**Background**

Suppliers to machine builders need a semi-enclosed linear slide, size 120 (body 120 mm wide), delivered without a motor. Builders fit it into assembly, dispensing and inspection machines and add their own servo motor, switches and payload.

**Goals**

- Stroke 250 mm. Payload 65 kg, level, with its centre up to 50 mm above the mounting face.
- 500 mm/s, and 5 m/s² with the full payload.
- 700 N continuous thrust. The slide must also bear the motor's peak, 2,100 N.
- Repeatability within 0.03 mm.
- If a limit switch fails at full payload and speed, with the motor still pushing at its peak, no metal may meet.
- Greasing with the payload in place.

**Constraints**

- 600 slides a year.
- At most 600 mm long without the motor, 185 mm wide over the mountings, 105 mm high and 9 kg.
- Motor: 400 W servo, 60 mm square flange, 50 mm pilot, four M4 screws on a 70 mm circle, shaft 14 x 30 mm, 3,000 rpm, 1.27 N m rated, three times that at peak.
- Payloads sit on a flat plate up to 150 mm wide, held by M5 screws and located by 5 mm dowels.
- The slide is fixed to the machine bed from above with M6 cap screws.
- Builders add limit and home switches on M3 fixings, adjustable along the stroke.
- Dry indoor air with dust and small debris falling from above. The machine builder guards against fingers.
- The maker has saws, CNC mills and lathes, sheet-metal and assembly benches. Outside suppliers provide extrusions, castings, mouldings, grinding, surface treatment and standard machine parts.

# The design

Positions run from the motor face. Heights are above the base's underside, which lies 10 mm above the machine bed. "Near" and "far" are the two long sides.

## What the motor and payload ask for

1. **Load cases.** Speeding up 65 kg at 5 m/s² takes 325 N. The continuous case is 700 N and the peak 2,100 N. The mishap is a full-speed run into the end. The payload and carriage bring ½ × 66.5 × 0.5² = 8.3 J. With the turning parts I estimate 11.4 J, and the motor still pushes.

2. **A ball screw of 10 mm lead.**
   - At 3,000 rpm it gives 500 mm/s. Thrust is 2π × 0.9 × 1.27 / 0.010 = 718 N.
   - A 5 mm lead reaches only 250 mm/s, and a 20 mm lead only 359 N.
   - A belt on a pulley of 100 mm a turn gives 80 N from this motor, so it needs a reducer of about 9:1.
   - The 16 mm screw has 420 mm of thread. With a 13 mm core and simply supported ends, 437 mm between bearings, it whirls at about 8,200 rpm. Its 10.8 kN rating stands against the 2.1 kN peak.

## Getting the load out past the cover

3. **Side slots.** A slot along the top would face the falling dirt and need a moving band. Instead, a crowned cover stands over the mechanism and the carriage reaches round it with two wings. The slots are 12.1 mm high. Seen from above, 8.8 mm stays open between the cover's edge and each wall, outside the rails. The wing tops, at 81, carry a flat payload plate 2 mm above the crown.

4. **A rail on each side of the screw.** One rail above the screw would have to take the whole roll moment of an off-centre payload by itself. At this screw height it would also stack up as 10 foot + 60.5 nut + 3 bridge + 24 guide + 11 deck = 108.5 mm, over the limit. Two low 15 mm rails, 75 mm apart, leave the screw between them, and the slide is 91 mm high.

5. **Two blocks a rail, 60 mm apart.** Peak thrust at the wing tops lifts a block by 2,100 × 40.5 / 60 / 2 = 709 N. The pressed blocks also bear the payload's weight, 709 + 65 × 9.81 / 4 = 868 N, against a 7.8 kN rating. Spacing them at 120 mm would halve the 709 N, but make the slide 60 mm longer to relieve blocks that already have 9 times the rating needed.

## One straight reference

6. **Base.** Without hollows the base would weigh 1,320 mm² × 518 mm × 2.7 g/cm³ = 1.8 kg more, and take the slide to about 9.8 kg, over the limit. A hollow 6063-T6 extrusion also brings the switch and foot slots with it. The rail and support seats are milled at one height, 34.

7. **Rails.** The far rail lies against a milled shoulder. The near one has 0.2 mm of room and is aligned to it. Seven M3 screws hold each, the size this rail type takes. At 1 N m each clamps with 1,000 / (0.22 × 3) = 1.5 kN; I estimate the worst mishap lift at 1.2 kN a block.

8. **Carriage and nut.** A shoulder under the 6061-T6 carriage lies against the far blocks and squares it to its travel. The nut sits in a separate housing whose dowels stand in cross slots. It can shift 0.25 mm to each side and find the screw's axis, while the slots still hold it along the travel.

## Holding the screw and stopping the carriage

9. **Fixed end.** Two 7001 angular contact bearings take thrust both ways. A steel cap clamps their outer rings; a locknut and two spacers clamp the inner rings to the screw.

10. **Free end.** A 6000 bearing is held on the screw by a circlip. Its outer ring slides in a plain bore as the screw warms.

11. **Buffers.** Two polyurethane buffers at each end meet the carriage 256.5 mm apart, so the stroke stops 3.25 mm short of each pair. Estimated stiffness is 600 N/mm a pair at the motor end and 760 N/mm at the far end. With peak thrust on they give 10.6 and 8.9 mm, of 13.5 and 12.6 mm free. The far pair stands in a 6 mm rebate, which leaves room for 20 mm buffers without a longer base.

## The builder's side

12. **Motor.** A 12 mm plate carries the 50 H7 pilot. Two dowels hold it to the screw's axis. The jaw coupling is rated 12 N m, against a 3.8 N m peak.

13. **Switches and cables.** A T-slot for M3 nuts runs along each wall, and eight nuts are supplied in the near one. Each wing has two M3 holes for a switch flag. The slide has no wiring; payload cables run in the builder's chain outside it.

14. **Grease.** The nut's nipple looks out of the near slot, 22.5° above level. The blocks' nipples face outward along the rails, for a long pointed nozzle.

## Making 600 a year

- **Base and cover:** extruded, sawn, milled and anodised. The profile carries stock where seats are milled.
- **Plates, carriage, nut housing, supports, feet:** milled from 6061-T6 and anodised. Bores and the dowel holes that locate them are cut in one set-up where possible.
- **Cap, spacers, locknut:** turned from free-cutting steel 11SMnPb30. The cap and locknut are then milled, and all are blackened.
- **Bought:** rails and blocks, ball screw with machined ends, bearings, coupling, buffers, nipples, dowels, key, circlip, nuts and screws.

## Assembly and service

1. Press the end dowels into the base, slide in the slot nuts and screw on the feet.
2. Fit the far rail against its shoulder, then align the near one. Slide on the blocks, fit their nipples and press in the support dowels.
3. On the bench, fit the nut's nipple, fix the nut in its housing while the screw's end is bare, and press in the housing's dowels. Add the first spacer, fixed block, bearings, second spacer, locknut, cap, key and coupling. Then add the far bearing with its circlip, the far support and the buffers.
4. Lower this drive onto the base dowels and screw it down.
5. Fit the carriage, far blocks first. Run it to the motor end, where the screw centres the housing, and tighten the housing from above.
6. Fit the motor plate, switch nuts, end plate and cover. Start the four motor screws.

To fit a motor, the builder takes off the cover and tightens the coupling from above. This has to be done before the payload plate goes on, since the plate keeps the cover from lifting.

## Check against the brief

- **Stroke 250 mm:** met; 256.5 between buffers.
- **Payload 65 kg, centre 50 mm up:** met by calculation. At 5 m/s² it lifts a block by 325 × 90.5 / 60 / 2 = 245 N. A pressed block bears 245 + 159 = 404 N, of the 7.8 kN it is rated for.
- **500 mm/s:** met at 3,000 rpm.
- **5 m/s²:** met by estimate; about 0.8 N m of the rated 1.27.
- **700 N continuous:** 718 N calculated. Drag from seals and brush strips could use up that margin, so to be tested, once the drag of blocks, nut and bearings has been added up from their makers' figures.
- **2,100 N peak:** screw, guides and coupling have margin. The 7001 pair's rating is to be confirmed with its supplier, for this load and for the 3.4 kN of a run-in.
- **Repeatability 0.03 mm:** to be tested; I expect 0.01 to 0.02.
- **No metal contact in a run-in:** to be tested; the estimates leave 2.9 mm at the motor end and 3.7 mm at the far end.
- **Greasing with payload on:** nozzle access to all five nipples to be tested, with the brush strips in place.
- **Size:** met; 544 mm long over the projecting motor screws (limit 600), 168 wide (185), 91 high (105), body 120.
- **9 kg:** met by estimate, 8.0 kg; to be weighed.
- **Motor, payload, bed and switch fixings:** met; 50 mm pilot, four M4 on a 70 mm circle and a 14 mm coupling bore; eight M5 and two 5 mm dowel holes in the wings; eight holes for M6 in the feet; M3 nuts that slide along the wall.
- **Falling dirt:** missed. The cover shields the screw and rails, but dirt that runs off its edges can drop into the 8.8 mm gap inside each wall, beside the rails. Where debris is heavy, the machine must shield the slots. The ordinary fall of dirt calls for a brush strip across each gap, which the model below doesn't have. The carriage passes 51 - 48 = 3 mm beside the cover's edge and 70.6 - 69 = 1.6 mm under it, so a holder that fits there, and bristles that span the gap yet bend out of the wings' way, have to be worked out before release. The thrust must then be measured with both strips fitted, since only 718 - 700 = 18 N is spare.

Weak spots that stay open:

- A far-end run-in puts 760 × 8.9 = 6.8 kN on the far support, and 6,800 × 30.5 / 11 / 2 = 9.4 kN on each of its two M5 screws. Class 8.8 would yield at about 9.1 kN, so they are of class 12.9, which yields at 14.2 × 1,080 = 15.3 kN. Their 9 mm of thread in the 6063-T6 base has yet to be worked out for this pull, and needs steel inserts if it falls short. The buffers are for mishaps, and limit switches are still needed.
- Each buffer stands up to 3 mm above the carriage deck and reaches a little below its underside. Those edges are not pressed, so the buffers' stiffness has to be measured against the carriage itself.
- The screw runs back under load, so upright use needs a braked motor.

design.py (build123d, millimetres) builds the pieces and their assembly, and ends with product, the parts list, where each made piece names the folder of its shop programs. Its other words: bodies: what moves as one, the first standing still; joins: how the copies of a body hold; joints: a tree, each at 0 in the pose drawn; stops: copies that meet at the end of a range; couples: gears, screws, belts and cables; order: each copy with the way it comes from, and how far; show: about six seconds of the product at work; carries: the load of its use; yearly: how many are made in a year; spec: the ratings, loads, sizes and flows of such a product; drives: what moves each axis; tools: tool points with their payload; unit: two parts of one bought reducer or screw. Part 1 of 2:

FILE: design.py
"""Semi-enclosed ball screw linear slide, size 120, stroke 250, sold without a motor.

x runs from the motor face along the slide. Heights are measured from the base's underside."""

import math

from build123d import *


# ---------------------------------------------------------------- threads and holes
PITCH = {3: 0.5, 4: 0.7, 5: 0.8, 6: 1.0}
CLEAR = {3: 3.4, 4: 4.5, 5: 5.5, 6: 6.6}
COUNTERBORE = {3: 6, 4: 8, 5: 9.5, 6: 11}
CAP_HEAD = {3: (5.5, 2.5), 4: (7, 3), 5: (8.5, 4)}  # ISO 4762: head diameter, key
SUNK_HEAD_D = 9  # ISO 10642 M4
DRILL_PAST, JIG_PAST = 2, 0.5  # a blind hole is drilled this far past its thread or reamed length
REAM_STOCK = 0.2
DRILL_POINT = 0.3  # height of a 118 degree point, in diameters
LEAD_IN = 0.5  # chamfer at bores
MOUTH = 0.3  # chamfer at small holes
DOWEL_D, DOWEL_L = 4, 12  # ISO 8734 m6
DOWEL_IN, DOWEL_PRESS = 7, 3.97  # pressed length, and the hole that it is pressed into
DOWEL_SLIP = 4.03  # hole in the part that is set on a dowel
DOWEL_SOCKET = DOWEL_L - DOWEL_IN + 1

# ---------------------------------------------------------------- main sizes
WIDTH = 120
MOTOR_PLATE_T = 12
BASE_L = 518
END_PLATE_T = 5
BASE_END = MOTOR_PLATE_T + BASE_L
AXIS_Z = 40.5
WALL_Z = 58.5
HEEL_W, HEEL_H = 2, 5  # steep chamfer along the lower edges

# ---------------------------------------------------------------- base profile
WALL_T, WALL_R = 3.2, 2.5
TROUGH_R = 26  # clears the ball nut's flange
SEAT_Z = 34  # rails and screw supports stand here
SHOULDER_H = 3
NEAR_RAIL_PLAY = 0.2  # the far rail is the reference, the near one is aligned to it
FLUTE_Z, FLUTE_W = (43.5, 45.5, 47.5, 49.5), 0.8  # fine V grooves in the side walls
BAND_Z, BAND_H, BAND_DEEP = 17, 9, 0.6  # shallow band sunk into each side wall
SWITCH_SLOT_Z, SWITCH_SLOT = 28.5, (3.2, 1.5, 5.8, 4.1)  # T-slot for DIN 562 M3 square nuts: mouth, lip, width, depth
SWITCH_NUT_W, SWITCH_NUT_T = 5.5, 1.8  # DIN 562 M3
SWITCH_NUT_COUNT, SWITCH_NUT_PITCH = 8, 5.6  # parked at the far end of the near slot, for the buyer's switches
SWITCH_NUTS = [BASE_END - (i + 0.5) * SWITCH_NUT_PITCH for i in reversed(range(SWITCH_NUT_COUNT))]
SWITCH_NUT_Y = (SWITCH_SLOT[1] + SWITCH_SLOT[3] - SWITCH_NUT_T - WIDTH) / 2
SWITCH_NUT_Z = SWITCH_SLOT_Z - (SWITCH_SLOT[2] - SWITCH_NUT_W) / 2  # they lie on the slot's floor
FOOT_SLOT_Y, FOOT_SLOT = 20, (6.2, 3, 11, 9.2)  # profile slot 6: mouth, lip, width, depth
MIDDLE_VOID = [(-11.5, 3), (11.5, 3), (11.5, 11.5), (-11.5, 11.5)]
INNER_VOID = [(28, 3), (34.5, 3), (34.5, 18), (31.5, 21.5), (22, 21.5), (12, 11.7), (28, 11.7)]
OUTER_VOID = [(42.5, 3), (55.5, 3), (57, 6.5), (57, 18.5), (50, 18.5), (50, 26), (53, 27.5), (53, 34), (47.5, 34), (46, 31), (42.5, 31)]
VOID_R, PROFILE_R = 1.5, 0.4
PLATE_SCREWS = [(s * y, z) for y, z in ((54, 22.5), (38.5, 12)) for s in (-1, 1)]  # M4
PLATE_TAP = 12
PLATE_DOWELS = [(-37, 27), (37, 27)]  # they hold the motor's pilot on the screw's axis

# ---------------------------------------------------------------- end plates and cover
COVER_W = 96
CROWN_Z, EAVE_Z = 79, 73
PLATE_CORNER, NOTCH_R = 1.5, 3
PLATE_SINK = 6.5
PILOT_D, MOTOR_PCD = 50, 70  # flange of a 60 mm servo motor: pilot H7, four M4
MOTOR_SCREWS = [(MOTOR_PCD / 2 * math.cos(a), AXIS_Z + MOTOR_PCD / 2 * math.sin(a)) for a in map(math.radians, (45, 135, 225, 315))]
MOTOR_SCREW_OUT = 5  # the screws stand ready for the motor's flange
COVER_GAP = 0.3  # at each sawn end
COVER_L = BASE_L - 2 * COVER_GAP
PANEL_W, PANEL_Z, PANEL_STEP = 64, 76.6, 0.8  # raised middle panel: width, height at its edge, step
COVER_T, EAVE_T = 3, 2.4
COVER_SCREW_Y = 12.75
RIB_W, SUPPORT_TOP = 9, 72  # two ribs under the cover rest on the screw supports
COVER_SEAT_Z = 74.8  # floor of the counterbores
COVER_TAP = 8.5

# ---------------------------------------------------------------- guides: low 15 mm profile rail, two blocks on each
RAIL_X, RAIL_Y, RAIL_L = 108, 37.5, 400
RAIL_W, RAIL_H, RAIL_WAIST = 15, 12.5, 11
RAIL_PITCH, RAIL_END, RAIL_COUNT = 60, 20, 7
RAIL_BORE, RAIL_HEAD, RAIL_SINK = 3.5, 6, 4.5  # EGR15R rail: through hole, counterbore and its depth
RAIL_SCREW, RAIL_SCREW_L = 3, 16  # ISO 4762, the size that the EGR15R rail takes
RAIL_TAP = 9  # thread in the base
RAIL_HOLES = [RAIL_END + i * RAIL_PITCH for i in range(RAIL_COUNT)]
GUIDE_H, GUIDE_GAP, GUIDE_W, GUIDE_L, GUIDE_STEEL = 24, 4.5, 34, 56.8, 39.8
GUIDE_SQUARE, GUIDE_TAP = 26, 6
GUIDE_HOLES = [(a * GUIDE_SQUARE / 2, b * GUIDE_SQUARE / 2) for a in (-1, 1) for b in (-1, 1)]
GUIDE_NIPPLE_Z, NIPPLE_THREAD = 18.5, 4.5
GUIDE_SPACING = 60
GUIDES = [(a * GUIDE_SPACING / 2, b * RAIL_Y) for a in (-1, 1) for b in (-1, 1)]

# ---------------------------------------------------------------- carriage, about its own middle
CARRIAGE_X = 257.5
CARRIAGE_L, CARRIAGE_W, WING_T = 120, 119, 8.5
PAD_Z, DECK_Z, WING_Z = SEAT_Z + GUIDE_H, 69, 81
PAD_W, WING_UNDER_Z = 110, 62  # the wings overhang the base's walls
DATUM_Y = RAIL_Y + GUIDE_W / 2  # reference side of the far rail's blocks
DATUM_T, DATUM_H = 1.3, 3  # the shoulder that lies against it squares the carriage to its travel, and runs 1 clear of the wall
WING_Y = (CARRIAGE_W - WING_T) / 2
PAYLOAD_HOLES = [(a * x, b * WING_Y) for b in (-1, 1) for x in (30, 53) for a in (-1, 1)]  # M5
PAYLOAD_DOWELS = [(0, -WING_Y), (0, WING_Y)]
PAYLOAD_TAP, PAYLOAD_DOWEL_D, PAYLOAD_DOWEL_DEEP = 11.5, 5, 8
FLAG_X, FLAG_Z = (-7.5, 7.5), 72.5  # M3, for a switch flag
GUIDE_SCREWS = [(x + u, y + v) for x, y in GUIDES for u, v in GUIDE_HOLES]
GUIDE_SCREW_Z, HOUSING_SCREW_Z = 65, 64  # floors of the counterbores
CHANNEL_W, CHANNEL_Z = 41, 61  # seat of the nut housing, just above the flange's upper flat

# ---------------------------------------------------------------- ball screw 16 x 10 and its nut
SCREW_D, LEAD, THREAD_L = 16, 10, 420
JOURNAL_D, JOURNAL_L, JOURNAL_THREAD, JOURNAL_PITCH = 12, 36, 14, 1  # for two 7001 bearings and an M12 x 1 locknut
STUB_D, STUB_L = 10, 15  # for the coupling
TAIL_D, TAIL_L = 10, 11  # for the 6000 bearing
CLIP_GROOVE_D, CLIP_GROOVE_W, CLIP_T = 9.6, 1.1, 1  # DIN 471 10 x 1
KEY_W, KEY_L, KEY_IN_SHAFT, KEY_IN_HUB = 3, 10, 1.8, 1.4  # DIN 6885 A 3 x 3 x 10
KEY_AT = JOURNAL_L + STUB_L / 2  # from the screw's shoulder
NUT_D, NUT_L, FLANGE_D, FLANGE_T, FLANGE_FLATS, NUT_PCD = 28, 57, 48, 10, 40, 38  # DIN 69051 flanged nut
PORT_ANGLE = 22.5  # DIN 69051: the M6 grease port lies in the flange's round rim, between two holes
PORT_Y, PORT_Z = -math.cos(math.radians(PORT_ANGLE)), math.sin(math.radians(PORT_ANGLE))  # it looks up and out through the near slot, between wall and cover
WIPER_D, WIPER_T = 22, 2
NUT_SCREWS = [(NUT_PCD / 2 * math.cos(a), AXIS_Z + NUT_PCD / 2 * math.sin(a)) for a in map(math.radians, (45, 135, 225, 315))]
HOUSING_L, HOUSING_W, HOUSING_UNDER_Z, HOUSING_CORNER = 50, 40, 22.5, 4
HOUSING_X = 0.5 - CARRIAGE_L / 2  # its face lies just behind the carriage's end, which takes the buffers
HOUSING_SCREWS = [(x, y) for x in (23, 43) for y in (-15, 15)]  # M5
HOUSING_DOWELS = [(33, -15), (33, 15)]
HOUSING_FLOAT = 0.25  # each way: its dowels stand in cross slots of the carriage, so that it finds the screw's axis
CROSS_SLOT_L = DOWEL_SLIP + 2 * HOUSING_FLOAT
NUT_TAP, HOUSING_TAP = 11.5, 10.5

# ---------------------------------------------------------------- screw supports, about their own middles
FIXED_X, FIXED_L = 81, 25
FAR_X, FAR_L = 518, 18
EAR_W, EAR_Z, TOWER_W = 86, 52, 60
BELLY_R, BELLY_FILLET = 22.5, 4.5
EAR_SCREW_Y, EAR_DOWEL_Y, EAR_SINK, EAR_TAP = 36, 30, 7, 10.5
FIXED_SCREWS = [(x, s * EAR_SCREW_Y) for x in (-6.5, 6.5) for s in (-1, 1)]  # M5
FAR_SCREWS = [(-2, s * EAR_SCREW_Y) for s in (-1, 1)]  # toward the buffers, whose push would tip the support
FIXED_DOWELS = [(0, s * EAR_DOWEL_Y) for s in (-1, 1)]
FAR_DOWELS = [(5, s * EAR_DOWEL_Y) for s in (-1, 1)]
BEARING_W = 8
THRUST_D, THRUST_RING_D = 28, 17.1  # 7001: outside, and over the inner ring
FLOAT_D, FLOAT_RING_D = 26, 15.1  # 6000
LIP_T, LIP_D = 4.5, 23
SEAT_DEEP = FIXED_L - LIP_T
SPACER_L, SPACER_D, SPACER_BORE = 5, 16.5, 12.05
CAP_T, CAP_W, CAP_H, CAP_CORNER, CAP_BORE = 9, 46, 36, 9, 24
CAP_GAP = 0.5  # left under the flange, so that the spigot clamps even the narrowest pair of bearings
SPIGOT_D, SPIGOT_L = THRUST_D - 0.05, SEAT_DEEP - 2 * BEARING_W + CAP_GAP
CAP_SCREWS = [(a * 17.5, b * 6.5) for a in (-1, 1) for b in (-1, 1)]  # M4, about the axis
CAP_SINK, CAP_TAP = 4.5, 8.5
LOCKNUT_D, LOCKNUT_L, LOCKNUT_FLATS, SET_SCREW_L = 22, 8, 19, 5
BUFFER_D, BUFFER_PLATE, BUFFER_STUD, BUFFER_TAP = 15, 1.5, 10, 11.5
BUFFERS = [(-22.5, 64.5), (22.5, 64.5)]
# The full payload at 500 mm/s brings 11.4 J into a pair of buffers, with the motor still pushing.
BUFFER_L = 25  # motor end: 600 N a mm, so 7.4 at rated thrust and 10.6 at the peak, of 13.5 free
FAR_BUFFER_L = 20  # far end: 760 N a mm, so 6.5 and 8.9, of 12.6 free
RELIEF_D, RELIEF_DEEP = 10, 3  # room in the fixed block for the heads of the nut's screws
REBATE_Z, REBATE_DEEP = 55, 6  # the far buffers stand in a rebate of their support
COUPLING_D, HUB_L, JAW_L, JAW_GAP, JAW_BORE = 35, 13, 13, 1, 20
MOTOR_SHAFT_D = 14  # 60 mm servo motor, whose shaft reaches 30 from its flange
CLAMP_Y, CLAMP_SEAT, SLIT_W = 12, 4.5, 1.2

BEARINGS_X = FIXED_X - FIXED_L / 2 + SEAT_DEEP - 2 * BEARING_W
SHOULDER_X = BEARINGS_X + 2 * BEARING_W + SPACER_L
TAIL_X = SHOULDER_X + THREAD_L
LOCKNUT_X = BEARINGS_X - SPACER_L - LOCKNUT_L
CAP_X = BEARINGS_X - SPIGOT_L - CAP_T
HUB_X = SHOULDER_X - JOURNAL_L  # the coupling stops on the journal's end
SPIDER_X = HUB_X - HUB_L - JAW_L - JAW_GAP
NUT_X = CARRIAGE_X + HOUSING_X
BUFFER_X, FAR_BUFFER_X = FIXED_X + FIXED_L / 2, FAR_X - FAR_L / 2 + REBATE_DEEP
TRAVEL = [BUFFER_X + BUFFER_L + CARRIAGE_L / 2 - CARRIAGE_X, FAR_BUFFER_X - FAR_BUFFER_L - CARRIAGE_L / 2 - CARRIAGE_X]
STROKE = 250  # working stroke
OVERRUN = (TRAVEL[1] - TRAVEL[0] - STROKE) / 2  # from each of its ends to the buffers

# ---------------------------------------------------------------- feet, about the middle of their recess
FOOT_X = (69, 469)
FOOT_L, FOOT_W, FOOT_R = 70, 168, 3
FOOT_WEB, FOOT_RECESS, RECESS_W = 10, 8, 122
FLOOR_HOLES = [(a * 25, b * 77) for a in (-1, 1) for b in (-1, 1)]  # for M6 cap screws
FLOOR_SINK = 8
FOOT_SCREWS = [(x, s * FOOT_SLOT_Y) for x in (-20, 20) for s in (-1, 1)]  # M5
FOOT_SINK = 5.5

UP = (Align.CENTER, Align.CENTER, Align.MIN)
DOWN = (Align.CENTER, Align.CENTER, Align.MAX)


# ================================================================ features that the pieces share
def top(z, points):
    """Places (x, y) on a face that looks up."""
    return Locations(*[(x, y, z) for x, y in points])


def under(z, points):
    """Places (x, y) on a face that looks down."""
    return Locations(*[Location((x, y, z), (180, 0, 0)) for x, y in points])


def front(x, points):
    """Places (y, z) on a face that looks toward the motor."""
    return Locations(*[Location((x, y, z), (0, -90, 0)) for y, z in points])


def back(x, points):
    """Places (y, z) on a face that looks away from the motor."""
    return Locations(*[Location((x, y, z), (0, 90, 0)) for y, z in points])


def hole(d, depth, mouth=0):
    Cylinder(d / 2, depth, align=DOWN, mode=Mode.SUBTRACT)
    if mouth:
        lead_in(d, mouth)


def lead_in(d, size=LEAD_IN):
    Cone(d / 2, d / 2 + size, size, align=DOWN, mode=Mode.SUBTRACT)


def drilled(d, depth):
    hole(d, depth)
    with Locations((0, 0, -depth)):
        Cone(0, d / 2, DRILL_POINT * d, align=DOWN, mode=Mode.SUBTRACT)


def tapped(size, depth):
    hole(size, depth)
    drilled(size - PITCH[size], depth + DRILL_PAST)


def reamed(d, depth, past=DRILL_PAST):
    hole(d, depth, MOUTH)
    drilled(round(d) - REAM_STOCK, depth + past)


def counterbored(size, sink, depth, mouth=0):
    hole(COUNTERBORE[size], sink, mouth)
    hole(CLEAR[size], depth)


def both_sides(half):
    """An outline from its half at +y, given from the bottom up."""
    return [*half, *[(-y, z) for y, z in reversed(half)]]


def t_slot(mouth, lip, width, depth):
    """Cuts a T-slot into a sketch, from the place given toward +y of the sketch."""
    Rectangle(mouth, 2 * depth, mode=Mode.SUBTRACT)
    with Locations((0, (lip + depth) / 2)):
        RectangleRounded(width, depth - lip, PROFILE_R, mode=Mode.SUBTRACT)


def corners(sketch, points):
    return [v for v in sketch.vertices() if any(math.dist((abs(v.X), v.Y), p) < 1e-3 for p in points)]


# ================================================================ made pieces
def base_section(stock=0):
    """The base profile. As extruded, it has stock on the underside, the seats and their shoulders."""
    side, shoulder, ledge = WIDTH / 2, RAIL_Y + RAIL_W / 2 - stock, SEAT_Z + SHOULDER_H
    with BuildSketch() as section:
        Polygon(*both_sides([(side - HEEL_W * (1 + stock / HEEL_H), -stock), (side, HEEL_H), (side, WALL_Z), (side - WALL_T, WALL_Z),
                             (side - WALL_T, ledge), (shoulder, ledge), (shoulder, SEAT_Z + stock)]), align=None)
        fillet(corners(section, [(side, WALL_Z)]), WALL_R)
        fillet(corners(section, [(side - WALL_T, WALL_Z)]), PROFILE_R)
        fillet(corners(section, [(side - WALL_T, ledge)]), VOID_R)
        with Locations((0, AXIS_Z)):
            Circle(TROUGH_R, mode=Mode.SUBTRACT)
        with Locations(*[(s * side, z) for s in (-1, 1) for z in FLUTE_Z]):
            RegularPolygon(FLUTE_W / 2, 4, mode=Mode.SUBTRACT)
        with Locations((-side, BAND_Z), (side, BAND_Z)):
            RectangleRounded(2 * BAND_DEEP, BAND_H, PROFILE_R, mode=Mode.SUBTRACT)
        with Locations(*[Location((s * side, SWITCH_SLOT_Z), s * 90) for s in (-1, 1)]):
            t_slot(*SWITCH_SLOT)
        with Locations((-FOOT_SLOT_Y, 0), (FOOT_SLOT_Y, 0)):
            t_slot(*FOOT_SLOT)
        with BuildSketch(mode=Mode.SUBTRACT) as voids:
            for void in (MIDDLE_VOID, INNER_VOID, OUTER_VOID):
                Polygon(*void, align=None)
            fillet(voids.vertices(), VOID_R)
            mirror(about=Plane.YZ)
    return section.sketch


BASE_RAIL_HOLES = [(RAIL_X + x - MOTOR_PLATE_T, s * RAIL_Y) for s in (-1, 1) for x in RAIL_HOLES[::-s]]
BASE_EAR_HOLES = [(at + x - MOTOR_PLATE_T, y) for at, points in ((FIXED_X, FIXED_SCREWS), (FAR_X, FAR_SCREWS)) for x, y in points]
BASE_DOWELS = [(at + x - MOTOR_PLATE_T, y) for at, points in ((FIXED_X, FIXED_DOWELS), (FAR_X, FAR_DOWELS)) for x, y in points]


def make_base():
    with BuildPart() as base:
        extrude(Plane.YZ * base_section(), amount=BASE_L, dir=(1, 0, 0))
        with Locations((BASE_L / 2, -RAIL_Y - NEAR_RAIL_PLAY, SEAT_Z)):
            Box(BASE_L, RAIL_W, SHOULDER_H, align=UP, mode=Mode.SUBTRACT)
        with top(SEAT_Z, BASE_RAIL_HOLES):
            tapped(RAIL_SCREW, RAIL_TAP)
        with top(SEAT_Z, BASE_EAR_HOLES):
            tapped(5, EAR_TAP)
        with top(SEAT_Z, BASE_DOWELS):
            reamed(DOWEL_PRESS, DOWEL_IN)
        with front(0, PLATE_SCREWS):
            tapped(4, PLATE_TAP)
        with front(0, PLATE_DOWELS):
            reamed(DOWEL_PRESS, DOWEL_IN, JIG_PAST)
        with back(BASE_L, PLATE_SCREWS):
            tapped(4, PLATE_TAP)
    return base.part


def cover_section():
    eave, panel = COVER_W / 2, PANEL_W / 2
    with BuildSketch() as section:
        with BuildLine():
            ThreePointArc((-panel, PANEL_Z), (0, CROWN_Z), (panel, PANEL_Z))
            ThreePointArc((-eave, EAVE_Z - EAVE_T), (0, CROWN_Z - COVER_T), (eave, EAVE_Z - EAVE_T))
            for s in (-1, 1):
                Line((s * panel, PANEL_Z), (s * (panel + PANEL_STEP / 2), PANEL_Z - PANEL_STEP))
                SagittaArc((s * (panel + PANEL_STEP / 2), PANEL_Z - PANEL_STEP), (s * eave, EAVE_Z), s * 0.15)
                Line((s * eave, EAVE_Z), (s * eave, EAVE_Z - EAVE_T))
        make_face()
        fillet(corners(section, [(eave, EAVE_Z), (eave, EAVE_Z - EAVE_T)]), PROFILE_R)
        with Locations((-COVER_SCREW_Y, SUPPORT_TOP), (COVER_SCREW_Y, SUPPORT_TOP)):
            RectangleRounded(RIB_W, CROWN_Z - COVER_T / 2 - SUPPORT_TOP, PROFILE_R, align=(Align.CENTER, Align.MIN))
    return section.sketch


COVER_X = MOTOR_PLATE_T + COVER_GAP
COVER_HOLES = [(x - COVER_X, s * COVER_SCREW_Y) for x in (FIXED_X, FAR_X) for s in (-1, 1)]


def make_cover():
    with BuildPart() as cover:
        extrude(Plane.YZ * cover_section(), amount=COVER_L, dir=(1, 0, 0))
        with top(CROWN_Z, COVER_HOLES):
            counterbored(3, CROWN_Z - COVER_SEAT_Z, CROWN_Z - SUPPORT_TOP)
    return cover.part


def plate_outline():
    """Both end plates follow the base's walls and the cover's crown."""
    side, eave = WIDTH / 2, COVER_W / 2
    half = [(side - HEEL_W, 0), (side, HEEL_H), (side, WALL_Z - PLATE_CORNER), (side - PLATE_CORNER, WALL_Z), (eave, WALL_Z), (eave, EAVE_Z)]
    with BuildSketch() as outline:
        with BuildLine():
            Polyline(*[(-y, z) for y, z in reversed(half)], *half)
            ThreePointArc((eave, EAVE_Z), (0, CROWN_Z), (-eave, EAVE_Z))
        make_face()
        fillet(corners(outline, [(eave, WALL_Z)]), NOTCH_R)
    return outline.sketch


def make_motor_plate():
    with BuildPart() as plate:
        extrude(Plane.YZ * plate_outline(), amount=MOTOR_PLATE_T, dir=(1, 0, 0))
        with front(0, [(0, AXIS_Z)]):
            hole(PILOT_D, MOTOR_PLATE_T, LEAD_IN)
        with front(0, MOTOR_SCREWS):
            hole(4, MOTOR_PLATE_T)
        with front(0, PLATE_SCREWS):
            counterbored(4, PLATE_SINK, MOTOR_PLATE_T)
        with back(MOTOR_PLATE_T, PLATE_DOWELS):
            reamed(DOWEL_SLIP, DOWEL_SOCKET)
    return plate.part


def make_end_plate():
    with BuildPart() as plate:
        extrude(Plane.YZ * plate_outline(), amount=END_PLATE_T, dir=(1, 0, 0))
        with back(END_PLATE_T, PLATE_SCREWS):  # countersunk for M4
            hole(CLEAR[4], END_PLATE_T, (SUNK_HEAD_D - CLEAR[4]) / 2)
    return plate.part


def make_carriage():
    with BuildPart() as carriage:
        with BuildSketch(Plane.YZ) as section:
            Polygon(*both_sides([(CHANNEL_W / 2, CHANNEL_Z), (CHANNEL_W / 2, PAD_Z), (PAD_W / 2, PAD_Z), (PAD_W / 2, WING_UNDER_Z), (CARRIAGE_W / 2, WING_UNDER_Z),
                                 (CARRIAGE_W / 2, WING_Z), (CARRIAGE_W / 2 - WING_T, WING_Z), (CARRIAGE_W / 2 - WING_T, DECK_Z)]), align=None)
            with Locations((DATUM_Y, WING_UNDER_Z)):  # datum shoulder, with a lead-in
                Rectangle(DATUM_T, WING_UNDER_Z - PAD_Z + DATUM_H, align=(Align.MIN, Align.MAX))
            chamfer(corners(section, [(DATUM_Y, PAD_Z - DATUM_H)]), MOUTH)
        extrude(amount=CARRIAGE_L / 2, both=True)
        with top(WING_Z, GUIDE_SCREWS):  # the outer counterbores scallop the wings
            counterbored(4, WING_Z - GUIDE_SCREW_Z, WING_Z - PAD_Z)
        with top(DECK_Z, [(HOUSING_X + x, y) for x, y in HOUSING_SCREWS]):
            counterbored(5, DECK_Z - HOUSING_SCREW_Z, DECK_Z - CHANNEL_Z)
        with BuildSketch(Plane.XY.offset(CHANNEL_Z)):  # cross slots for the housing's dowels
            with Locations(*[(HOUSING_X + x, y) for x, y in HOUSING_DOWELS]):
                SlotOverall(CROSS_SLOT_L, DOWEL_SLIP, rotation=90)
        extrude(amount=DECK_Z - CHANNEL_Z, mode=Mode.SUBTRACT)
        chamfer(carriage.edges(Select.LAST).group_by(Axis.Z)[0], MOUTH)
        with top(WING_Z, PAYLOAD_HOLES):
            tapped(5, PAYLOAD_TAP)
        with top(WING_Z, PAYLOAD_DOWELS):
            reamed(PAYLOAD_DOWEL_D, PAYLOAD_DOWEL_DEEP)
        with Locations(*[Location((x, s * CARRIAGE_W / 2, FLAG_Z), (-s * 90, 0, 0)) for x in FLAG_X for s in (-1, 1)]):
            hole(3, WING_T)
    return carriage.part


def housing_outline():
    side = HOUSING_W / 2
    with BuildSketch() as outline:
        Polygon(*both_sides([(side - HOUSING_CORNER, HOUSING_UNDER_Z), (side, HOUSING_UNDER_Z + HOUSING_CORNER), (side, CHANNEL_Z - LEAD_IN), (side - LEAD_IN, CHANNEL_Z)]), align=None)
    return outline.sketch


def make_nut_housing():
    with BuildPart() as housing:
        extrude(Plane.YZ * housing_outline(), amount=HOUSING_L, dir=(1, 0, 0))
        with front(0, [(0, AXIS_Z)]):  # H7: it pilots the ball nut's g6 barrel
            hole(NUT_D, HOUSING_L, LEAD_IN)
        with front(0, NUT_SCREWS):
            tapped(5, NUT_TAP)
        with top(CHANNEL_Z, HOUSING_SCREWS):
            tapped(5, HOUSING_TAP)
        with top(CHANNEL_Z, HOUSING_DOWELS):
            reamed(DOWEL_PRESS, DOWEL_IN)
    return housing.part


def support_outline():
    """Both screw supports, before the steps over their ears are cut: a bridge with a belly that hangs into the trough."""
    with BuildSketch() as outline:
        with Locations((0, SEAT_Z)):
            Rectangle(EAR_W, SUPPORT_TOP - SEAT_Z, align=(Align.CENTER, Align.MIN))
        with Locations((0, AXIS_Z)):
            Circle(BELLY_R)
        fillet(corners(outline, [(math.sqrt(BELLY_R**2 - (AXIS_Z - SEAT_Z) ** 2), SEAT_Z)]), BELLY_FILLET)
    return outline.sketch


def support_body(length, screws, dowels):
    with BuildPart() as support:
        extrude(Plane.YZ * support_outline(), amount=length / 2, both=True)
        with top(EAR_Z, [(0, s * (EAR_W + TOWER_W) / 4) for s in (-1, 1)]):
            Box(length, (EAR_W - TOWER_W) / 2, SUPPORT_TOP - EAR_Z, align=UP, mode=Mode.SUBTRACT)
        with top(EAR_Z, screws):
            counterbored(5, EAR_SINK, EAR_Z - SEAT_Z)
        with under(SEAT_Z, dowels):
            reamed(DOWEL_SLIP, DOWEL_SOCKET)
        with top(SUPPORT_TOP, [(0, -COVER_SCREW_Y), (0, COVER_SCREW_Y)]):
            tapped(3, COVER_TAP)
    return support.part


def make_fixed_block():
    with BuildPart() as block:
        add(support_body(FIXED_L, FIXED_SCREWS, FIXED_DOWELS))
        with front(-FIXED_L / 2, [(0, AXIS_Z)]):  # H7 for two 7001 bearings, against a lip
            hole(THRUST_D, SEAT_DEEP, LEAD_IN)
            hole(LIP_D, FIXED_L)
        with front(-FIXED_L / 2, [(y, AXIS_Z + z) for y, z in CAP_SCREWS]):
            tapped(4, CAP_TAP)
        with back(FIXED_L / 2, BUFFERS):
            tapped(4, BUFFER_TAP)
        with back(FIXED_L / 2, NUT_SCREWS):
            hole(RELIEF_D, RELIEF_DEEP)
    return block.part


def make_far_support():
    with BuildPart() as support:
        add(support_body(FAR_L, FAR_SCREWS, FAR_DOWELS))
        with front(-FAR_L / 2, [(0, AXIS_Z)]):  # H7 right through: the 6000 bearing floats
            hole(FLOAT_D, FAR_L, LEAD_IN)
        with Locations((-FAR_L / 2, 0, REBATE_Z)):
            Box(REBATE_DEEP, TOWER_W, SUPPORT_TOP - REBATE_Z, align=(Align.MIN, Align.CENTER, Align.MIN), mode=Mode.SUBTRACT)
        with front(REBATE_DEEP - FAR_L / 2, BUFFERS):  # M4 right through
            hole(4, FAR_L - REBATE_DEEP)
    return support.part


def cap_outline():
    with BuildSketch() as outline:
        Rectangle(CAP_W, CAP_H)
        chamfer(outline.vertices(), CAP_CORNER)
    return outline.sketch


def make_bearing_cap():
    with BuildPart() as cap:
        extrude(cap_outline(), amount=CAP_T)
        with Locations((0, 0, CAP_T)):
            Cylinder(SPIGOT_D / 2, SPIGOT_L, align=UP)
        chamfer(cap.faces().sort_by(Axis.Z)[-1].edges(), LEAD_IN)
        with under(0, [(0, 0)]):  # shrouds the locknut
            hole(CAP_BORE, CAP_T + SPIGOT_L, LEAD_IN)
        with under(0, CAP_SCREWS):
            counterbored(4, CAP_SINK, CAP_T)
    return cap.part


def make_spacer():
    with BuildPart() as spacer:
        Cylinder(SPACER_D / 2, SPACER_L, align=UP)
        with top(SPACER_L, [(0, 0)]):
            hole(SPACER_BORE, SPACER_L, MOUTH)
        with under(0, [(0, 0)]):
            lead_in(SPACER_BORE, MOUTH)
    return spacer.part


def make_locknut():
    with BuildPart() as nut:
        Cylinder(LOCKNUT_D / 2, LOCKNUT_L, align=UP)
        chamfer(nut.edges().filter_by(GeomType.CIRCLE), LEAD_IN)
        Box(LOCKNUT_FLATS, LOCKNUT_D, LOCKNUT_L, align=UP, mode=Mode.INTERSECT)
        with top(LOCKNUT_L, [(0, 0)]):  # M12 x 1
            hole(JOURNAL_D, LOCKNUT_L)
        with Locations(Location((0, LOCKNUT_D / 2, LOCKNUT_L / 2), (-90, 0, 0))):  # M4 for the set screw
            hole(4, LOCKNUT_D / 2)
    return nut.part


def foot_outline():
    with BuildSketch() as outline:
        RectangleRounded(FOOT_L, FOOT_W, FOOT_R)
    return outline.sketch


def make_foot():
    with BuildPart() as foot:
        extrude(Plane.XY.offset(-FOOT_WEB) * foot_outline(), amount=FOOT_WEB + FOOT_RECESS)
        Box(FOOT_L, RECESS_W, FOOT_RECESS, align=UP, mode=Mode.SUBTRACT)
        with top(FOOT_RECESS, FLOOR_HOLES):
            counterbored(6, FLOOR_SINK, FOOT_WEB + FOOT_RECESS, MOUTH)
        with under(-FOOT_WEB, FOOT_SCREWS):
            counterbored(5, FOOT_SINK, FOOT_WEB)
    return foot.part


# ================================================================ bought pieces, to their catalogue sizes
def rail_section(play=0):
    w, n, h = RAIL_W / 2 + play, RAIL_WAIST / 2 + play, RAIL_H
    with BuildSketch(Plane.YZ) as section:
        Polygon(*both_sides([(w, -play), (w, 0.35 * h), (n, 0.5 * h), (n, 0.62 * h), (w, 0.78 * h), (w, h - 1 + play), (w - 1, h + play)]), align=None)
    return section.sketch


def make_rail():
    with BuildPart() as rail:
        extrude(rail_section(), amount=RAIL_L, dir=(1, 0, 0))
        with top(RAIL_H, [(x, 0) for x in RAIL_HOLES]):
            hole(RAIL_HEAD, RAIL_SINK, LEAD_IN)
            hole(RAIL_BORE, RAIL_H)
    return rail.part


def make_guide_block():
    high = GUIDE_H - GUIDE_GAP
    with BuildPart() as block:
        with Locations((0, 0, GUIDE_GAP)):
            Box(GUIDE_STEEL, GUIDE_W, high, align=UP)
            chamfer(block.edges().filter_by(Axis.X).group_by(Axis.Z)[-1], LEAD_IN)
            Box(GUIDE_L - 4, GUIDE_W - 0.6, high - 0.7, align=UP)  # ball returns
            Box(GUIDE_L, GUIDE_W - 1.6, high - 1.2, align=UP)  # end seals
        extrude(rail_section(0.15), amount=GUIDE_L, both=True, mode=Mode.SUBTRACT)
        with top(GUIDE_H, GUIDE_HOLES):
            hole(4, GUIDE_TAP)
        with front(-GUIDE_L / 2, [(0, GUIDE_NIPPLE_Z)]):
            hole(4, NIPPLE_THREAD + 1.5)
    return block.part


def make_ball_screw():
    with BuildPart() as screw:
        Cylinder(SCREW_D / 2, THREAD_L, align=UP)  # the ball track is drawn at its major diameter
        chamfer(screw.edges().filter_by(GeomType.CIRCLE), LEAD_IN)
        Cylinder(JOURNAL_D / 2, JOURNAL_L, align=DOWN)
        chamfer(screw.faces().sort_by(Axis.Z)[0].edges(), LEAD_IN)
        Cylinder(STUB_D / 2, JOURNAL_L + STUB_L, align=DOWN)
        Cylinder(TAIL_D / 2, THREAD_L + TAIL_L, align=UP)
        ends = screw.faces().sort_by(Axis.Z)
        chamfer(ends[0].edges() + ends[-1].edges(), LEAD_IN)
        with BuildSketch(Plane.XY.offset(THREAD_L + BEARING_W)):  # circlip groove
            Circle(TAIL_D)
            Circle(CLIP_GROOVE_D / 2, mode=Mode.SUBTRACT)
        extrude(amount=CLIP_GROOVE_W, mode=Mode.SUBTRACT)
        with BuildSketch(Plane.XY.offset(JOURNAL_THREAD - JOURNAL_L)):  # run-out of the locknut's thread
            Circle(JOURNAL_D)
            Circle(JOURNAL_D / 2 - 0.7 * JOURNAL_PITCH, mode=Mode.SUBTRACT)
        extrude(amount=JOURNAL_PITCH, mode=Mode.SUBTRACT)
        with BuildSketch(Plane((0, KEY_IN_SHAFT - STUB_D / 2, -KEY_AT), x_dir=(0, 0, 1), z_dir=(0, -1, 0))):  # keyway
            SlotOverall(KEY_L, KEY_W)
        extrude(amount=KEY_W, mode=Mode.SUBTRACT)
    return screw.part


def grease_port(depth=0):
    """A point on the axis of the ball nut's grease port, so deep under the flange's rim."""
    radius = FLANGE_D / 2 - depth
    return radius * PORT_Y, radius * PORT_Z, -FLANGE_T / 2


def make_ball_nut():
    with BuildPart() as nut:
        Cylinder(FLANGE_D / 2, FLANGE_T, align=DOWN)
        Box(FLANGE_D, FLANGE_FLATS, FLANGE_T, align=DOWN, mode=Mode.INTERSECT)
        with Locations(*[Rot(0, 0, a) * Pos(NUT_PCD / 2, 0) for a in (0, 45, 135, 180, 225, 315)]):
            hole(CLEAR[5], FLANGE_T)
        Cylinder((NUT_D - 0.02) / 2, NUT_L - FLANGE_T, align=UP)  # g6
        chamfer(nut.faces().sort_by(Axis.Z)[-1].edges(), 0.8)
        with Locations((0, 0, NUT_L - FLANGE_T)):
            hole(SCREW_D, NUT_L)
        with Locations((0, 0, -FLANGE_T), (0, 0, NUT_L - FLANGE_T)):  # seats of the wipers
            Cylinder(WIPER_D / 2, 2 * WIPER_T, mode=Mode.SUBTRACT)
        with Locations(Plane(grease_port(), z_dir=(PORT_Y, PORT_Z, 0))):  # grease port M6
            hole(6, NIPPLE_THREAD + 1.5)
            hole(2.5, FLANGE_D / 2)
    return nut.part


def make_nut_wiper():
    with BuildPart() as wiper:
        Cylinder(WIPER_D / 2, WIPER_T, align=UP)
        with top(WIPER_T, [(0, 0)]):
            hole(SCREW_D + 0.1, WIPER_T)
    return wiper.part


def ring(bore, outside):
    # Balls, cage and seals are drawn as part of a bearing's outer ring
    with BuildPart() as race:
        Cylinder(outside / 2, BEARING_W, align=UP)
        Cylinder(bore / 2, BEARING_W, align=UP, mode=Mode.SUBTRACT)
        chamfer(race.edges().filter_by(GeomType.CIRCLE), MOUTH)
    return race.part


def make_thrust_inner_ring():
    return ring(JOURNAL_D, THRUST_RING_D)


def make_thrust_outer_ring():
    return ring(THRUST_RING_D + 0.6, THRUST_D)


def make_floating_inner_ring():
    return ring(TAIL_D, FLOAT_RING_D)


def make_floating_outer_ring():
    return ring(FLOAT_RING_D + 0.6, FLOAT_D)


def make_circlip():
    inner, band, lug, wide, gap, eye = CLIP_GROOVE_D / 2, 1.8, 3.3, 3, 2.4, 1.5
    across = (gap + wide) / 2
    with BuildPart() as clip:
        with BuildSketch():
            with Locations((0, 0.2 * band)):
                Circle(inner + 0.8 * band)
            with Locations((-across, -0.6 * inner), (across, -0.6 * inner)):
                Rectangle(wide, inner + lug, align=(Align.CENTER, Align.MAX))
            Circle(inner + lug, mode=Mode.INTERSECT)
            Circle(inner, mode=Mode.SUBTRACT)
            Rectangle(gap, inner + 2 * lug, align=(Align.CENTER, Align.MAX), mode=Mode.SUBTRACT)
            with Locations(*[(s * across, -math.sqrt((inner + lug - eye) ** 2 - across**2)) for s in (-1, 1)]):
                Circle(eye / 2, mode=Mode.SUBTRACT)
        extrude(amount=CLIP_T)
    return clip.part


def make_key():
    with BuildPart() as key:
        with BuildSketch():
            SlotOverall(KEY_L, KEY_W)
        extrude(amount=KEY_W)
        chamfer(key.faces().sort_by(Axis.Z)[0].edges() + key.faces().sort_by(Axis.Z)[-1].edges(), 0.2)
    return key.part


def sectors(count, start):
    """Sectors of 30 degrees between the coupling's bore and its rim: jaws, or the spider's lobes."""
    with BuildSketch() as lobes:
        with PolarLocations(0, count, start):
            Polygon((0, 0), (COUPLING_D, -COUPLING_D * math.tan(math.radians(15))), (COUPLING_D, COUPLING_D * math.tan(math.radians(15))), align=None)
        Circle(COUPLING_D / 2, mode=Mode.INTERSECT)
        Circle(JAW_BORE / 2, mode=Mode.SUBTRACT)
    return lobes.sketch


def coupling_hub(bore, keyed):
    with BuildPart() as hub:
        Cylinder(COUPLING_D / 2, HUB_L, align=UP)
        chamfer(hub.faces().sort_by(Axis.Z)[0].edges(), 1)
        extrude(Plane.XY.offset(HUB_L) * sectors(3, 30), amount=JAW_L, dir=(0, 0, 1))
        with under(0, [(0, 0)]):
            hole(bore, HUB_L, LEAD_IN)
        Box(SLIT_W, COUPLING_D / 2, HUB_L, align=(Align.CENTER, Align.MIN, Align.MIN), mode=Mode.SUBTRACT)
        with back(COUPLING_D / 2, [(CLAMP_Y, HUB_L / 2)]):
            counterbored(4, COUPLING_D / 2 - CLAMP_SEAT, COUPLING_D / 2)
            hole(4, COUPLING_D)
        if keyed:
            Box(KEY_W, bore / 2 + KEY_IN_HUB, HUB_L, align=(Align.CENTER, Align.MAX, Align.MIN), mode=Mode.SUBTRACT)
    return hub.part


def make_motor_hub():
    return coupling_hub(MOTOR_SHAFT_D, False)


def make_screw_hub():
    return coupling_hub(STUB_D, True)


def make_spider():
    with BuildPart() as spider:
        with BuildSketch():
            add(sectors(6, 0))
            Circle(JAW_BORE / 2)
            Circle(MOTOR_SHAFT_D / 2 + LEAD_IN, mode=Mode.SUBTRACT)
        extrude(amount=JAW_L + JAW_GAP)
    return spider.part


def make_buffer_stud():
    with BuildPart() as stud:
        Cylinder(BUFFER_D / 2 - 0.3, BUFFER_PLATE, align=UP)
        Cylinder(2, BUFFER_STUD, align=DOWN)
        chamfer(stud.faces().sort_by(Axis.Z)[0].edges(), LEAD_IN)
    return stud.part


def make_buffer_rubber(length):
    with BuildPart() as rubber:
        with Locations((0, 0, BUFFER_PLATE)):
            Cylinder(BUFFER_D / 2, length - BUFFER_PLATE, align=UP)
        fillet(rubber.faces().sort_by(Axis.Z)[-1].edges(), 1)
    return rubber.part


def funnel_nipple(size, flats):
    """DIN 3405 straight funnel nipple."""
    high, bore = 3, 1.5
    with BuildPart() as body:
        with BuildSketch():
            RegularPolygon(flats / 2, 6, major_radius=False)
        extrude(amount=high)
        Cylinder(size / 2, NIPPLE_THREAD, align=DOWN)
        with Locations((0, 0, high)):
            hole(bore, high + NIPPLE_THREAD, flats / 2 - bore)
    return body.part


def make_guide_nipple():
    """A grease gun's long pointed nozzle reaches it aslant through the open side slot."""
    return funnel_nipple(4, 6)


def make_nut_nipple():
    """The same nozzle reaches it straight through the near slot."""
    return funnel_nipple(6, 7)


def make_switch_nut():
    with BuildPart() as nut:
        Box(SWITCH_NUT_W, SWITCH_NUT_W, SWITCH_NUT_T, align=UP)
        with top(SWITCH_NUT_T, [(0, 0)]):
            hole(3, SWITCH_NUT_T)
    return nut.part


def make_slot_nut():
    long, wide, thick, edge, neck, rib, end, ball = 17, 10.6, 5, 3.2, 5.9, 0.9, 6, 3
    with BuildPart() as nut:
        with BuildSketch(Plane.YZ.offset(-end)):
            Polygon(*both_sides([(wide / 2 - thick + edge, -thick), (wide / 2, -edge), (wide / 2, 0), (neck / 2, 0), (neck / 2, rib)]), align=None)
        extrude(amount=long)
        with Locations((long - end - ball / 2 - 0.6, 0, ball / 2 - FOOT_SLOT[3] + FOOT_SLOT[1])):
            Sphere(ball / 2)
        with Locations((0, 0, rib)):
            hole(5, thick + rib)
    return nut.part


def make_dowel():
    with BuildPart() as pin:
        Cylinder(DOWEL_D / 2, DOWEL_L, align=UP)
        chamfer(pin.edges().filter_by(GeomType.CIRCLE), MOUTH)
    return pin.part


def socket(z, key, depth):
    with BuildSketch(Plane.XY.offset(z)) as hexagon:
        RegularPolygon(key / 2, 6, major_radius=False)
    extrude(hexagon.sketch, amount=-depth, mode=Mode.SUBTRACT)


def make_cap_screw(size, length):
    head, key = CAP_HEAD[size]
    with BuildPart() as screw:
        Cylinder(head / 2, size, align=UP)
        Cylinder(size / 2, length, align=DOWN)
        ends = screw.faces().sort_by(Axis.Z)
        chamfer(ends[0].edges() + ends[-1].edges(), 0.1 * size)
        socket(size, key, 0.55 * size)
    return screw.part


def make_sunk_screw(length):
    with BuildPart() as screw:
        Cone(2, SUNK_HEAD_D / 2, SUNK_HEAD_D / 2 - 2, align=DOWN)
        Cylinder(2, length, align=DOWN)
        chamfer(screw.faces().sort_by(Axis.Z)[0].edges(), 0.4)
        socket(0, 2.5, 1.8)
    return screw.part


def make_set_screw():
    with BuildPart() as screw:
        with Locations((0, 0, SET_SCREW_L)):
            Cylinder(2, SET_SCREW_L - 0.9, align=DOWN)
        chamfer(screw.edges().filter_by(GeomType.CIRCLE), 0.4)
        Cylinder(0.95, 1, align=UP)  # brass tip
        socket(SET_SCREW_L, 2, 1.5)
    return screw.part


# ================================================================ assembly
def at(x, y=0, z=0, way=(0, 0, 1)):
    """A place over the base's underside, with the piece's own z axis pointing that way."""
    return Plane((x, y, FOOT_WEB + z), x_dir=(0, 1, 0) if way[0] else (1, 0, 0), z_dir=way).location


def on_axis(x):
    return at(x, 0, AXIS_Z, BACK)

FRONT, BACK, BELOW, ABOVE, NEAR, FAR = (-1, 0, 0), (1, 0, 0), (0, 0, -1), (0, 0, 1), (0, -1, 0), (0, 1, 0)

if __name__ == "__main__":
    m3x10, m4x12, m4x16, m5x12, m5x20 = (make_cap_screw(*size) for size in ((3, 10), (4, 12), (4, 16), (5, 12), (5, 20)))
    sunk_screw, dowel, slot_nut, foot, spacer = make_sunk_screw(12), make_dowel(), make_slot_nut(), make_foot(), make_spacer()
    rail, guide_block, guide_nipple, wiper = make_rail(), make_guide_block(), make_guide_nipple(), make_nut_wiper()
    rail_screw = make_cap_screw(RAIL_SCREW, RAIL_SCREW_L)
    inner_ring, outer_ring, switch_nut = make_thrust_inner_ring(), make_thrust_outer_ring(), make_switch_nut()
    buffer_stud, buffer_rubber, far_buffer_rubber = make_buffer_stud(), make_buffer_rubber(BUFFER_L), make_buffer_rubber(FAR_BUFFER_L)
    guides = [at(CARRIAGE_X + x, y, SEAT_Z) * Rot(0, 0, 180 * (x > 0)) for x, y in GUIDES]  # nipples outward
    buffers = [at(BUFFER_X, y, z, BACK) for y, z in BUFFERS]
    far_buffers = [at(FAR_BUFFER_X, y, z, FRONT) for y, z in BUFFERS]
    motor_hub = on_axis(SPIDER_X - HUB_L) * Rot(0, 0, 60)
    screw_hub = on_axis(HUB_X) * Rot(0, 180, 0)
    clamp = Location((CLAMP_SEAT, CLAMP_Y, HUB_L / 2), (0, 90, 0))
    assembly = Compound(children=[
        at(MOTOR_PLATE_T) * make_base(),  # Base-1
        at(COVER_X) * make_cover(),  # Cover-1
        at(0) * make_motor_plate(),  # Motor plate-1
        at(BASE_END) * make_end_plate(),  # End plate-1
        *[at(x) * foot for x in FOOT_X],  # Foot
        at(FIXED_X) * make_fixed_block(),  # Fixed block-1
        at(FAR_X) * make_far_support(),  # Far support-1
        on_axis(CAP_X) * make_bearing_cap(),  # Bearing cap-1
        at(CARRIAGE_X) * make_carriage(),  # Carriage-1
        at(NUT_X) * make_nut_housing(),  # Nut housing-1
        *[on_axis(x) * spacer for x in (SHOULDER_X - SPACER_L, BEARINGS_X - SPACER_L)],  # Spacer
        on_axis(LOCKNUT_X) * make_locknut(),  # Locknut-1
        at(LOCKNUT_X + LOCKNUT_L / 2, 0, AXIS_Z + JOURNAL_D / 2) * make_set_screw(),  # Set screw-1
        *[at(RAIL_X, s * RAIL_Y, SEAT_Z) * rail for s in (-1, 1)],  # Rail
        *[place * guide_block for place in guides],  # Guide block
        *[place * Location((-GUIDE_L / 2, 0, GUIDE_NIPPLE_Z), (0, -90, 0)) * guide_nipple for place in guides],  # Guide nipple
        on_axis(SHOULDER_X) * make_ball_screw(),  # Ball screw-1
        on_axis(NUT_X) * make_ball_nut(),  # Ball nut-1
        *[on_axis(NUT_X - FLANGE_T + x) * wiper for x in (0, NUT_L - WIPER_T)],  # Nut wiper
        at(NUT_X - FLANGE_T / 2, PORT_Y * FLANGE_D / 2, AXIS_Z + PORT_Z * FLANGE_D / 2, (0, PORT_Y, PORT_Z)) * make_nut_nipple(),  # Nut nipple-1
        *[on_axis(BEARINGS_X + x) * inner_ring for x in (BEARING_W, 0)],  # Thrust inner ring
        *[on_axis(BEARINGS_X + x) * outer_ring for x in (BEARING_W, 0)],  # Thrust outer ring
        on_axis(TAIL_X) * make_floating_inner_ring(),  # Floating inner ring-1
        on_axis(TAIL_X) * make_floating_outer_ring(),  # Floating outer ring-1
        on_axis(TAIL_X + BEARING_W) * make_circlip(),  # Circlip-1
        at(SHOULDER_X - KEY_AT, 0, AXIS_Z - STUB_D / 2 + KEY_IN_SHAFT, BELOW) * make_key(),  # Key-1
        screw_hub * make_screw_hub(),  # Screw hub-1
        on_axis(SPIDER_X) * make_spider(),  # Spider-1
        motor_hub * make_motor_hub(),  # Motor hub-1
        *[hub * clamp * m4x12 for hub in (screw_hub, motor_hub)],  # Clamp screw
        *[place * buffer_stud for place in buffers],  # Buffer stud
        *[place * buffer_rubber for place in buffers],  # Buffer
        *[place * buffer_stud for place in far_buffers],  # Far buffer stud
        *[place * far_buffer_rubber for place in far_buffers],  # Far buffer
        *[at(MOTOR_PLATE_T + x, y, SEAT_Z - DOWEL_IN) * dowel for x, y in BASE_DOWELS],  # Dowel
        *[at(MOTOR_PLATE_T + DOWEL_IN, y, z, FRONT) * dowel for y, z in PLATE_DOWELS],  # Dowel
        *[at(NUT_X + x, y, CHANNEL_Z - DOWEL_IN) * dowel for x, y in HOUSING_DOWELS],  # Dowel
        *[at(MOTOR_PLATE_T + x, y, SEAT_Z + RAIL_H - RAIL_SINK) * rail_screw for x, y in BASE_RAIL_HOLES],  # Rail screw
        *[at(MOTOR_PLATE_T + x, y, EAR_Z - EAR_SINK) * m5x20 for x, y in BASE_EAR_HOLES],  # Support screw
        *[at(CAP_X + CAP_SINK, y, AXIS_Z + z, FRONT) * m4x12 for y, z in CAP_SCREWS],  # Cap screw
        *[at(NUT_X - FLANGE_T, y, z, FRONT) * m5x20 for y, z in NUT_SCREWS],  # Nut screw
        *[at(NUT_X + x, y, HOUSING_SCREW_Z) * m5x12 for x, y in HOUSING_SCREWS],  # Housing screw
        *[at(CARRIAGE_X + x, y, GUIDE_SCREW_Z) * m4x12 for x, y in GUIDE_SCREWS],  # Guide screw
        *[at(PLATE_SINK, y, z, FRONT) * m4x16 for y, z in PLATE_SCREWS],  # Plate screw
        *[at(BASE_END + END_PLATE_T, y, z, BACK) * sunk_screw for y, z in PLATE_SCREWS],  # End screw
        *[at(-MOTOR_SCREW_OUT, y, z, FRONT) * m4x16 for y, z in MOTOR_SCREWS],  # Motor screw
        *[at(COVER_X + x, y, COVER_SEAT_Z) * m3x10 for x, y in COVER_HOLES],  # Cover screw
        *[at(middle + x, y, FOOT_SLOT[1], BELOW) * slot_nut for middle in FOOT_X for x, y in FOOT_SCREWS],  # Slot nut
        *[at(middle + x, y, FOOT_SINK - FOOT_WEB, BELOW) * m5x12 for middle in FOOT_X for x, y in FOOT_SCREWS],  # Foot screw
        *[at(x, SWITCH_NUT_Y, SWITCH_NUT_Z, FAR) * switch_nut for x in SWITCH_NUTS],  # Switch nut
    ])


def copies(name, last, first=1):
    return [f"{name}-{n}" for n in range(first, last + 1)]


def made(folder, material, finish, **more):
    return {"folder": folder, "material": material, "finish": finish, **more}


def thread(male, d, start, end, pitch=None):
    return {"male": male, "d": d, "pitch": pitch or PITCH[d], "from": list(start), "to": list(end)}


def put(names, way, travel):
    return {"put": [names] if isinstance(names, str) else names, "from": list(way), "travel": travel}


PROFILE, PLATE, TURNING_STEEL = "aluminium 6063-T6", "aluminium 6061-T6", "free-cutting steel 11SMnPb30"
BLACK, BRIGHT = "#2c2c31 anodised aluminium", "#e6e6e4 anodised aluminium"
GUIDE = {"bought": f"profile rail and carriage 15, low (EG15), class H, rail {RAIL_L} long with two carriages, 7.8 kN each, rail type EGR15R with holes for M{RAIL_SCREW}", "material": "bearing steel"}
BALL_SCREW = {"bought": f"ball screw and nut {SCREW_D} x {LEAD}, C7, thread {THREAD_L} long, 10.8 kN, drive end with keyway", "material": "bearing steel"}
THRUST = {"bought": "angular contact ball bearing 7001, 12 x 28 x 8, sealed, for paired mounting", "material": "bearing steel", "finish": "ground steel"}
COUPLING = "jaw coupling 35 x 40, clamp hubs, bores 14 and 10 with keyway, 12 N m"
HUB = {"bought": COUPLING, "material": "aluminium", "finish": "aluminium",
       "threads": [thread(False, 4, (-SLIT_W / 2, CLAMP_Y, HUB_L / 2), (-CLAMP_Y, CLAMP_Y, HUB_L / 2))]}
BUFFER, FAR_BUFFER = (f"polyurethane rubber stop buffer {BUFFER_D} x {length}, 95 Shore A, one stud M4 x {BUFFER_STUD}" for length in (BUFFER_L, FAR_BUFFER_L))
STUD = {"material": "zinc steel", "finish": "zinc steel", "grams": 2.9, "threads": [thread(True, 4, (0, 0, 0), (0, 0, -BUFFER_STUD))]}
RUBBER = {"material": "polyurethane rubber", "finish": "black rubber"}
PAYLOAD_KG, RATED_TORQUE, RATED_THRUST = 65, 1270, 700  # with a 400 W servo motor: kg, N mm, N
PEAK = 3  # such a motor's peak torque, in rated torques
DEGREES_PER_MM = -360 / LEAD  # right-hand screw

product = {
    "name": "Semi-enclosed ball screw linear slide, size 120",
    "yearly": 600,
    "pieces": {
        "Base": made("base", PROFILE, BRIGHT),
        "Cover": made("cover", PROFILE, "#c8c8c6 anodised aluminium"),
        "Motor plate": made("motor_plate", PLATE, BLACK),
        "End plate": made("end_plate", PLATE, BLACK),
        "Foot": made("foot", PLATE, BRIGHT),
        "Fixed block": made("fixed_block", PLATE, BLACK),
        "Far support": made("far_support", PLATE, BLACK),
        "Carriage": made("carriage", PLATE, BLACK),
        "Nut housing": made("nut_housing", PLATE, BLACK),
        "Bearing cap": made("bearing_cap", TURNING_STEEL, "blackened steel"),
        "Spacer": made("spacer", TURNING_STEEL, "blackened steel"),
        "Locknut": made("locknut", TURNING_STEEL, "blackened steel",
                        threads=[thread(False, JOURNAL_D, (0, 0, 0), (0, 0, LOCKNUT_L), JOURNAL_PITCH)]),
        "Rail": {**GUIDE, "finish": "dark grey steel", "grams": 490},
        "Guide block": {**GUIDE, "finish": "ground steel", "grams": 150, "threads": [
            *[thread(False, 4, (x, y, GUIDE_H), (x, y, GUIDE_H - GUIDE_TAP)) for x, y in GUIDE_HOLES],
            thread(False, 4, (-GUIDE_L / 2, 0, GUIDE_NIPPLE_Z), (NIPPLE_THREAD + 1.5 - GUIDE_L / 2, 0, GUIDE_NIPPLE_Z))]},
        "Ball screw": {**BALL_SCREW, "finish": "bright steel", "grams": 650, "threads": [
            thread(True, SCREW_D, (0, 0, 0), (0, 0, THREAD_L), LEAD),
            thread(True, JOURNAL_D, (0, 0, -JOURNAL_L), (0, 0, JOURNAL_THREAD - JOURNAL_L), JOURNAL_PITCH)]},
        "Ball nut": {**BALL_SCREW, "finish": "grey steel", "grams": 241, "threads": [
            thread(False, SCREW_D, (0, 0, -FLANGE_T), (0, 0, NUT_L - FLANGE_T), LEAD),
            thread(False, 6, grease_port(), grease_port(NIPPLE_THREAD + 1.5))]},
        "Nut wiper": {**BALL_SCREW, "material": "acetal (POM)", "finish": "black plastic", "grams": 0.5},
        "Thrust inner ring": {**THRUST, "grams": 7},
        "Thrust outer ring": {**THRUST, "grams": 16},
        "Floating inner ring": {"bought": "BEARING 6000"},
        "Floating outer ring": {"bought": "BEARING 6000"},
        "Circlip": {"bought": "shaft circlip DIN 471 10 x 1, groove 9.6 x 1.1", "material": "spring steel", "finish": "blackened spring steel", "grams": 0.4},
        "Key": {"bought": "parallel key DIN6885 A 3 x 3 x 10, steel C45", "material": "steel C45", "finish": "bright steel", "grams": 0.7},
        "Screw hub": {**HUB, "grams": 35},
        "Motor hub": {**HUB, "grams": 32},
        "Spider": {"bought": COUPLING, "material": "polyurethane", "finish": "black plastic", "grams": 8},
        "Buffer stud": {"bought": BUFFER, **STUD},
        "Buffer": {"bought": BUFFER, **RUBBER, "grams": 5},
        "Far buffer stud": {"bought": FAR_BUFFER, **STUD},
        "Far buffer": {"bought": FAR_BUFFER, **RUBBER, "grams": 3.9},
        "Guide nipple": {"bought": "funnel grease nipple M4, DIN 3405", "material": "zinc steel", "finish": "zinc steel", "grams": 1,
                         "threads": [thread(True, 4, (0, 0, 0), (0, 0, -NIPPLE_THREAD))]},
        "Nut nipple": {"bought": "funnel grease nipple M6, DIN 3405", "material": "zinc steel", "finish": "zinc steel", "grams": 2,
                       "threads": [thread(True, 6, (0, 0, 0), (0, 0, -NIPPLE_THREAD))]},
        "Set screw": {"bought": "set screw with brass tip M4 x 5, socket 2", "material": "steel, 45H", "finish": "black steel", "grams": 0.3,
                      "threads": [thread(True, 4, (0, 0, 0.9), (0, 0, SET_SCREW_L))]},
        "Slot nut": {"bought": "T-slot nut for profile, slot 6, M5, drop-in with ball, steel", "material": "mild steel", "finish": "zinc steel", "grams": 6.4,
                     "threads": [thread(False, 5, (0, 0, 0.9), (0, 0, -5))]},
        "Switch nut": {"bought": "thin square nut DIN 562 M3", "material": "mild steel", "finish": "zinc steel", "grams": 0.35,
                       "threads": [thread(False, 3, (0, 0, 0), (0, 0, SWITCH_NUT_T))]},
        "Dowel": {"bought": "hardened dowel pin 4 m6 x 12, steel, ISO 8734", "material": "hardened steel, 60 HRC", "finish": "ground steel", "grams": 1.2},
        "Support screw": {"bought": "ISO4762 M5x20", "material": "steel, class 12.9", "finish": "blackened steel", "grams": 5},  # a run-in at the far end would stretch class 8.8
        "End screw": {"bought": "ISO10642 M4x12", "finish": "stainless steel"},
        **{name: {"bought": f"ISO4762 {size}", "finish": "stainless steel"} for name, size in {
            "Cover screw": "M3x10", "Clamp screw": "M4x12", "Cap screw": "M4x12", "Guide screw": "M4x12", "Rail screw": f"M{RAIL_SCREW}x{RAIL_SCREW_L}", "Plate screw": "M4x16",
            "Motor screw": "M4x16", "Housing screw": "M5x12", "Foot screw": "M5x12", "Nut screw": "M5x20"}.items()},
    },
    "bodies": {
        "frame": ["Base-1"],
        "screw": ["Ball screw-1", *copies("Spacer", 2), *copies("Thrust inner ring", 2), "Locknut-1", "Set screw-1", "Key-1", "Screw hub-1", "Spider-1",
                  "Motor hub-1", *copies("Clamp screw", 2), "Floating inner ring-1", "Circlip-1"],
        "carriage": ["Carriage-1", "Nut housing-1", "Ball nut-1", *copies("Nut wiper", 2), "Nut nipple-1", *copies("Guide block", 4), *copies("Guide nipple", 4),
                     *copies("Guide screw", 16), *copies("Housing screw", 4), *copies("Nut screw", 4), *copies("Dowel", 8, 7)],
    },
    # The buffers' studs and the screws of the cap, the nut and the carriage go in with medium threadlocker, which is not listed as a join
    "joins": [
        *[[pin, "Base-1", "press"] for pin in copies("Dowel", 6)],
        *[[pin, "Nut housing-1", "press"] for pin in copies("Dowel", 8, 7)],
        ["Screw hub-1", "Ball screw-1", "clamp"],
        ["Circlip-1", "Ball screw-1", "snap"],
        *[[nut, "Base-1", "rests"] for nut in copies("Switch nut", SWITCH_NUT_COUNT)],  # shut in their slot by the end plates
    ],
    # The slide is sold without motor, switches or cables, so it has no drive of its own: the buyer's servo turns the coupling.
    # Its side slots are open, so the machine that it is built into has to guard them.
    "drives": [],
    "joints": [
        {"name": "screw", "type": "hinge", "on": "frame", "moves": "screw", "at": [BEARINGS_X + BEARING_W, 0, FOOT_WEB + AXIS_Z], "axis": [1, 0, 0]},
        {"name": "travel", "type": "slide", "on": "frame", "moves": "carriage", "at": [CARRIAGE_X, 0, FOOT_WEB + PAD_Z], "axis": [1, 0, 0], "range": TRAVEL},
    ],
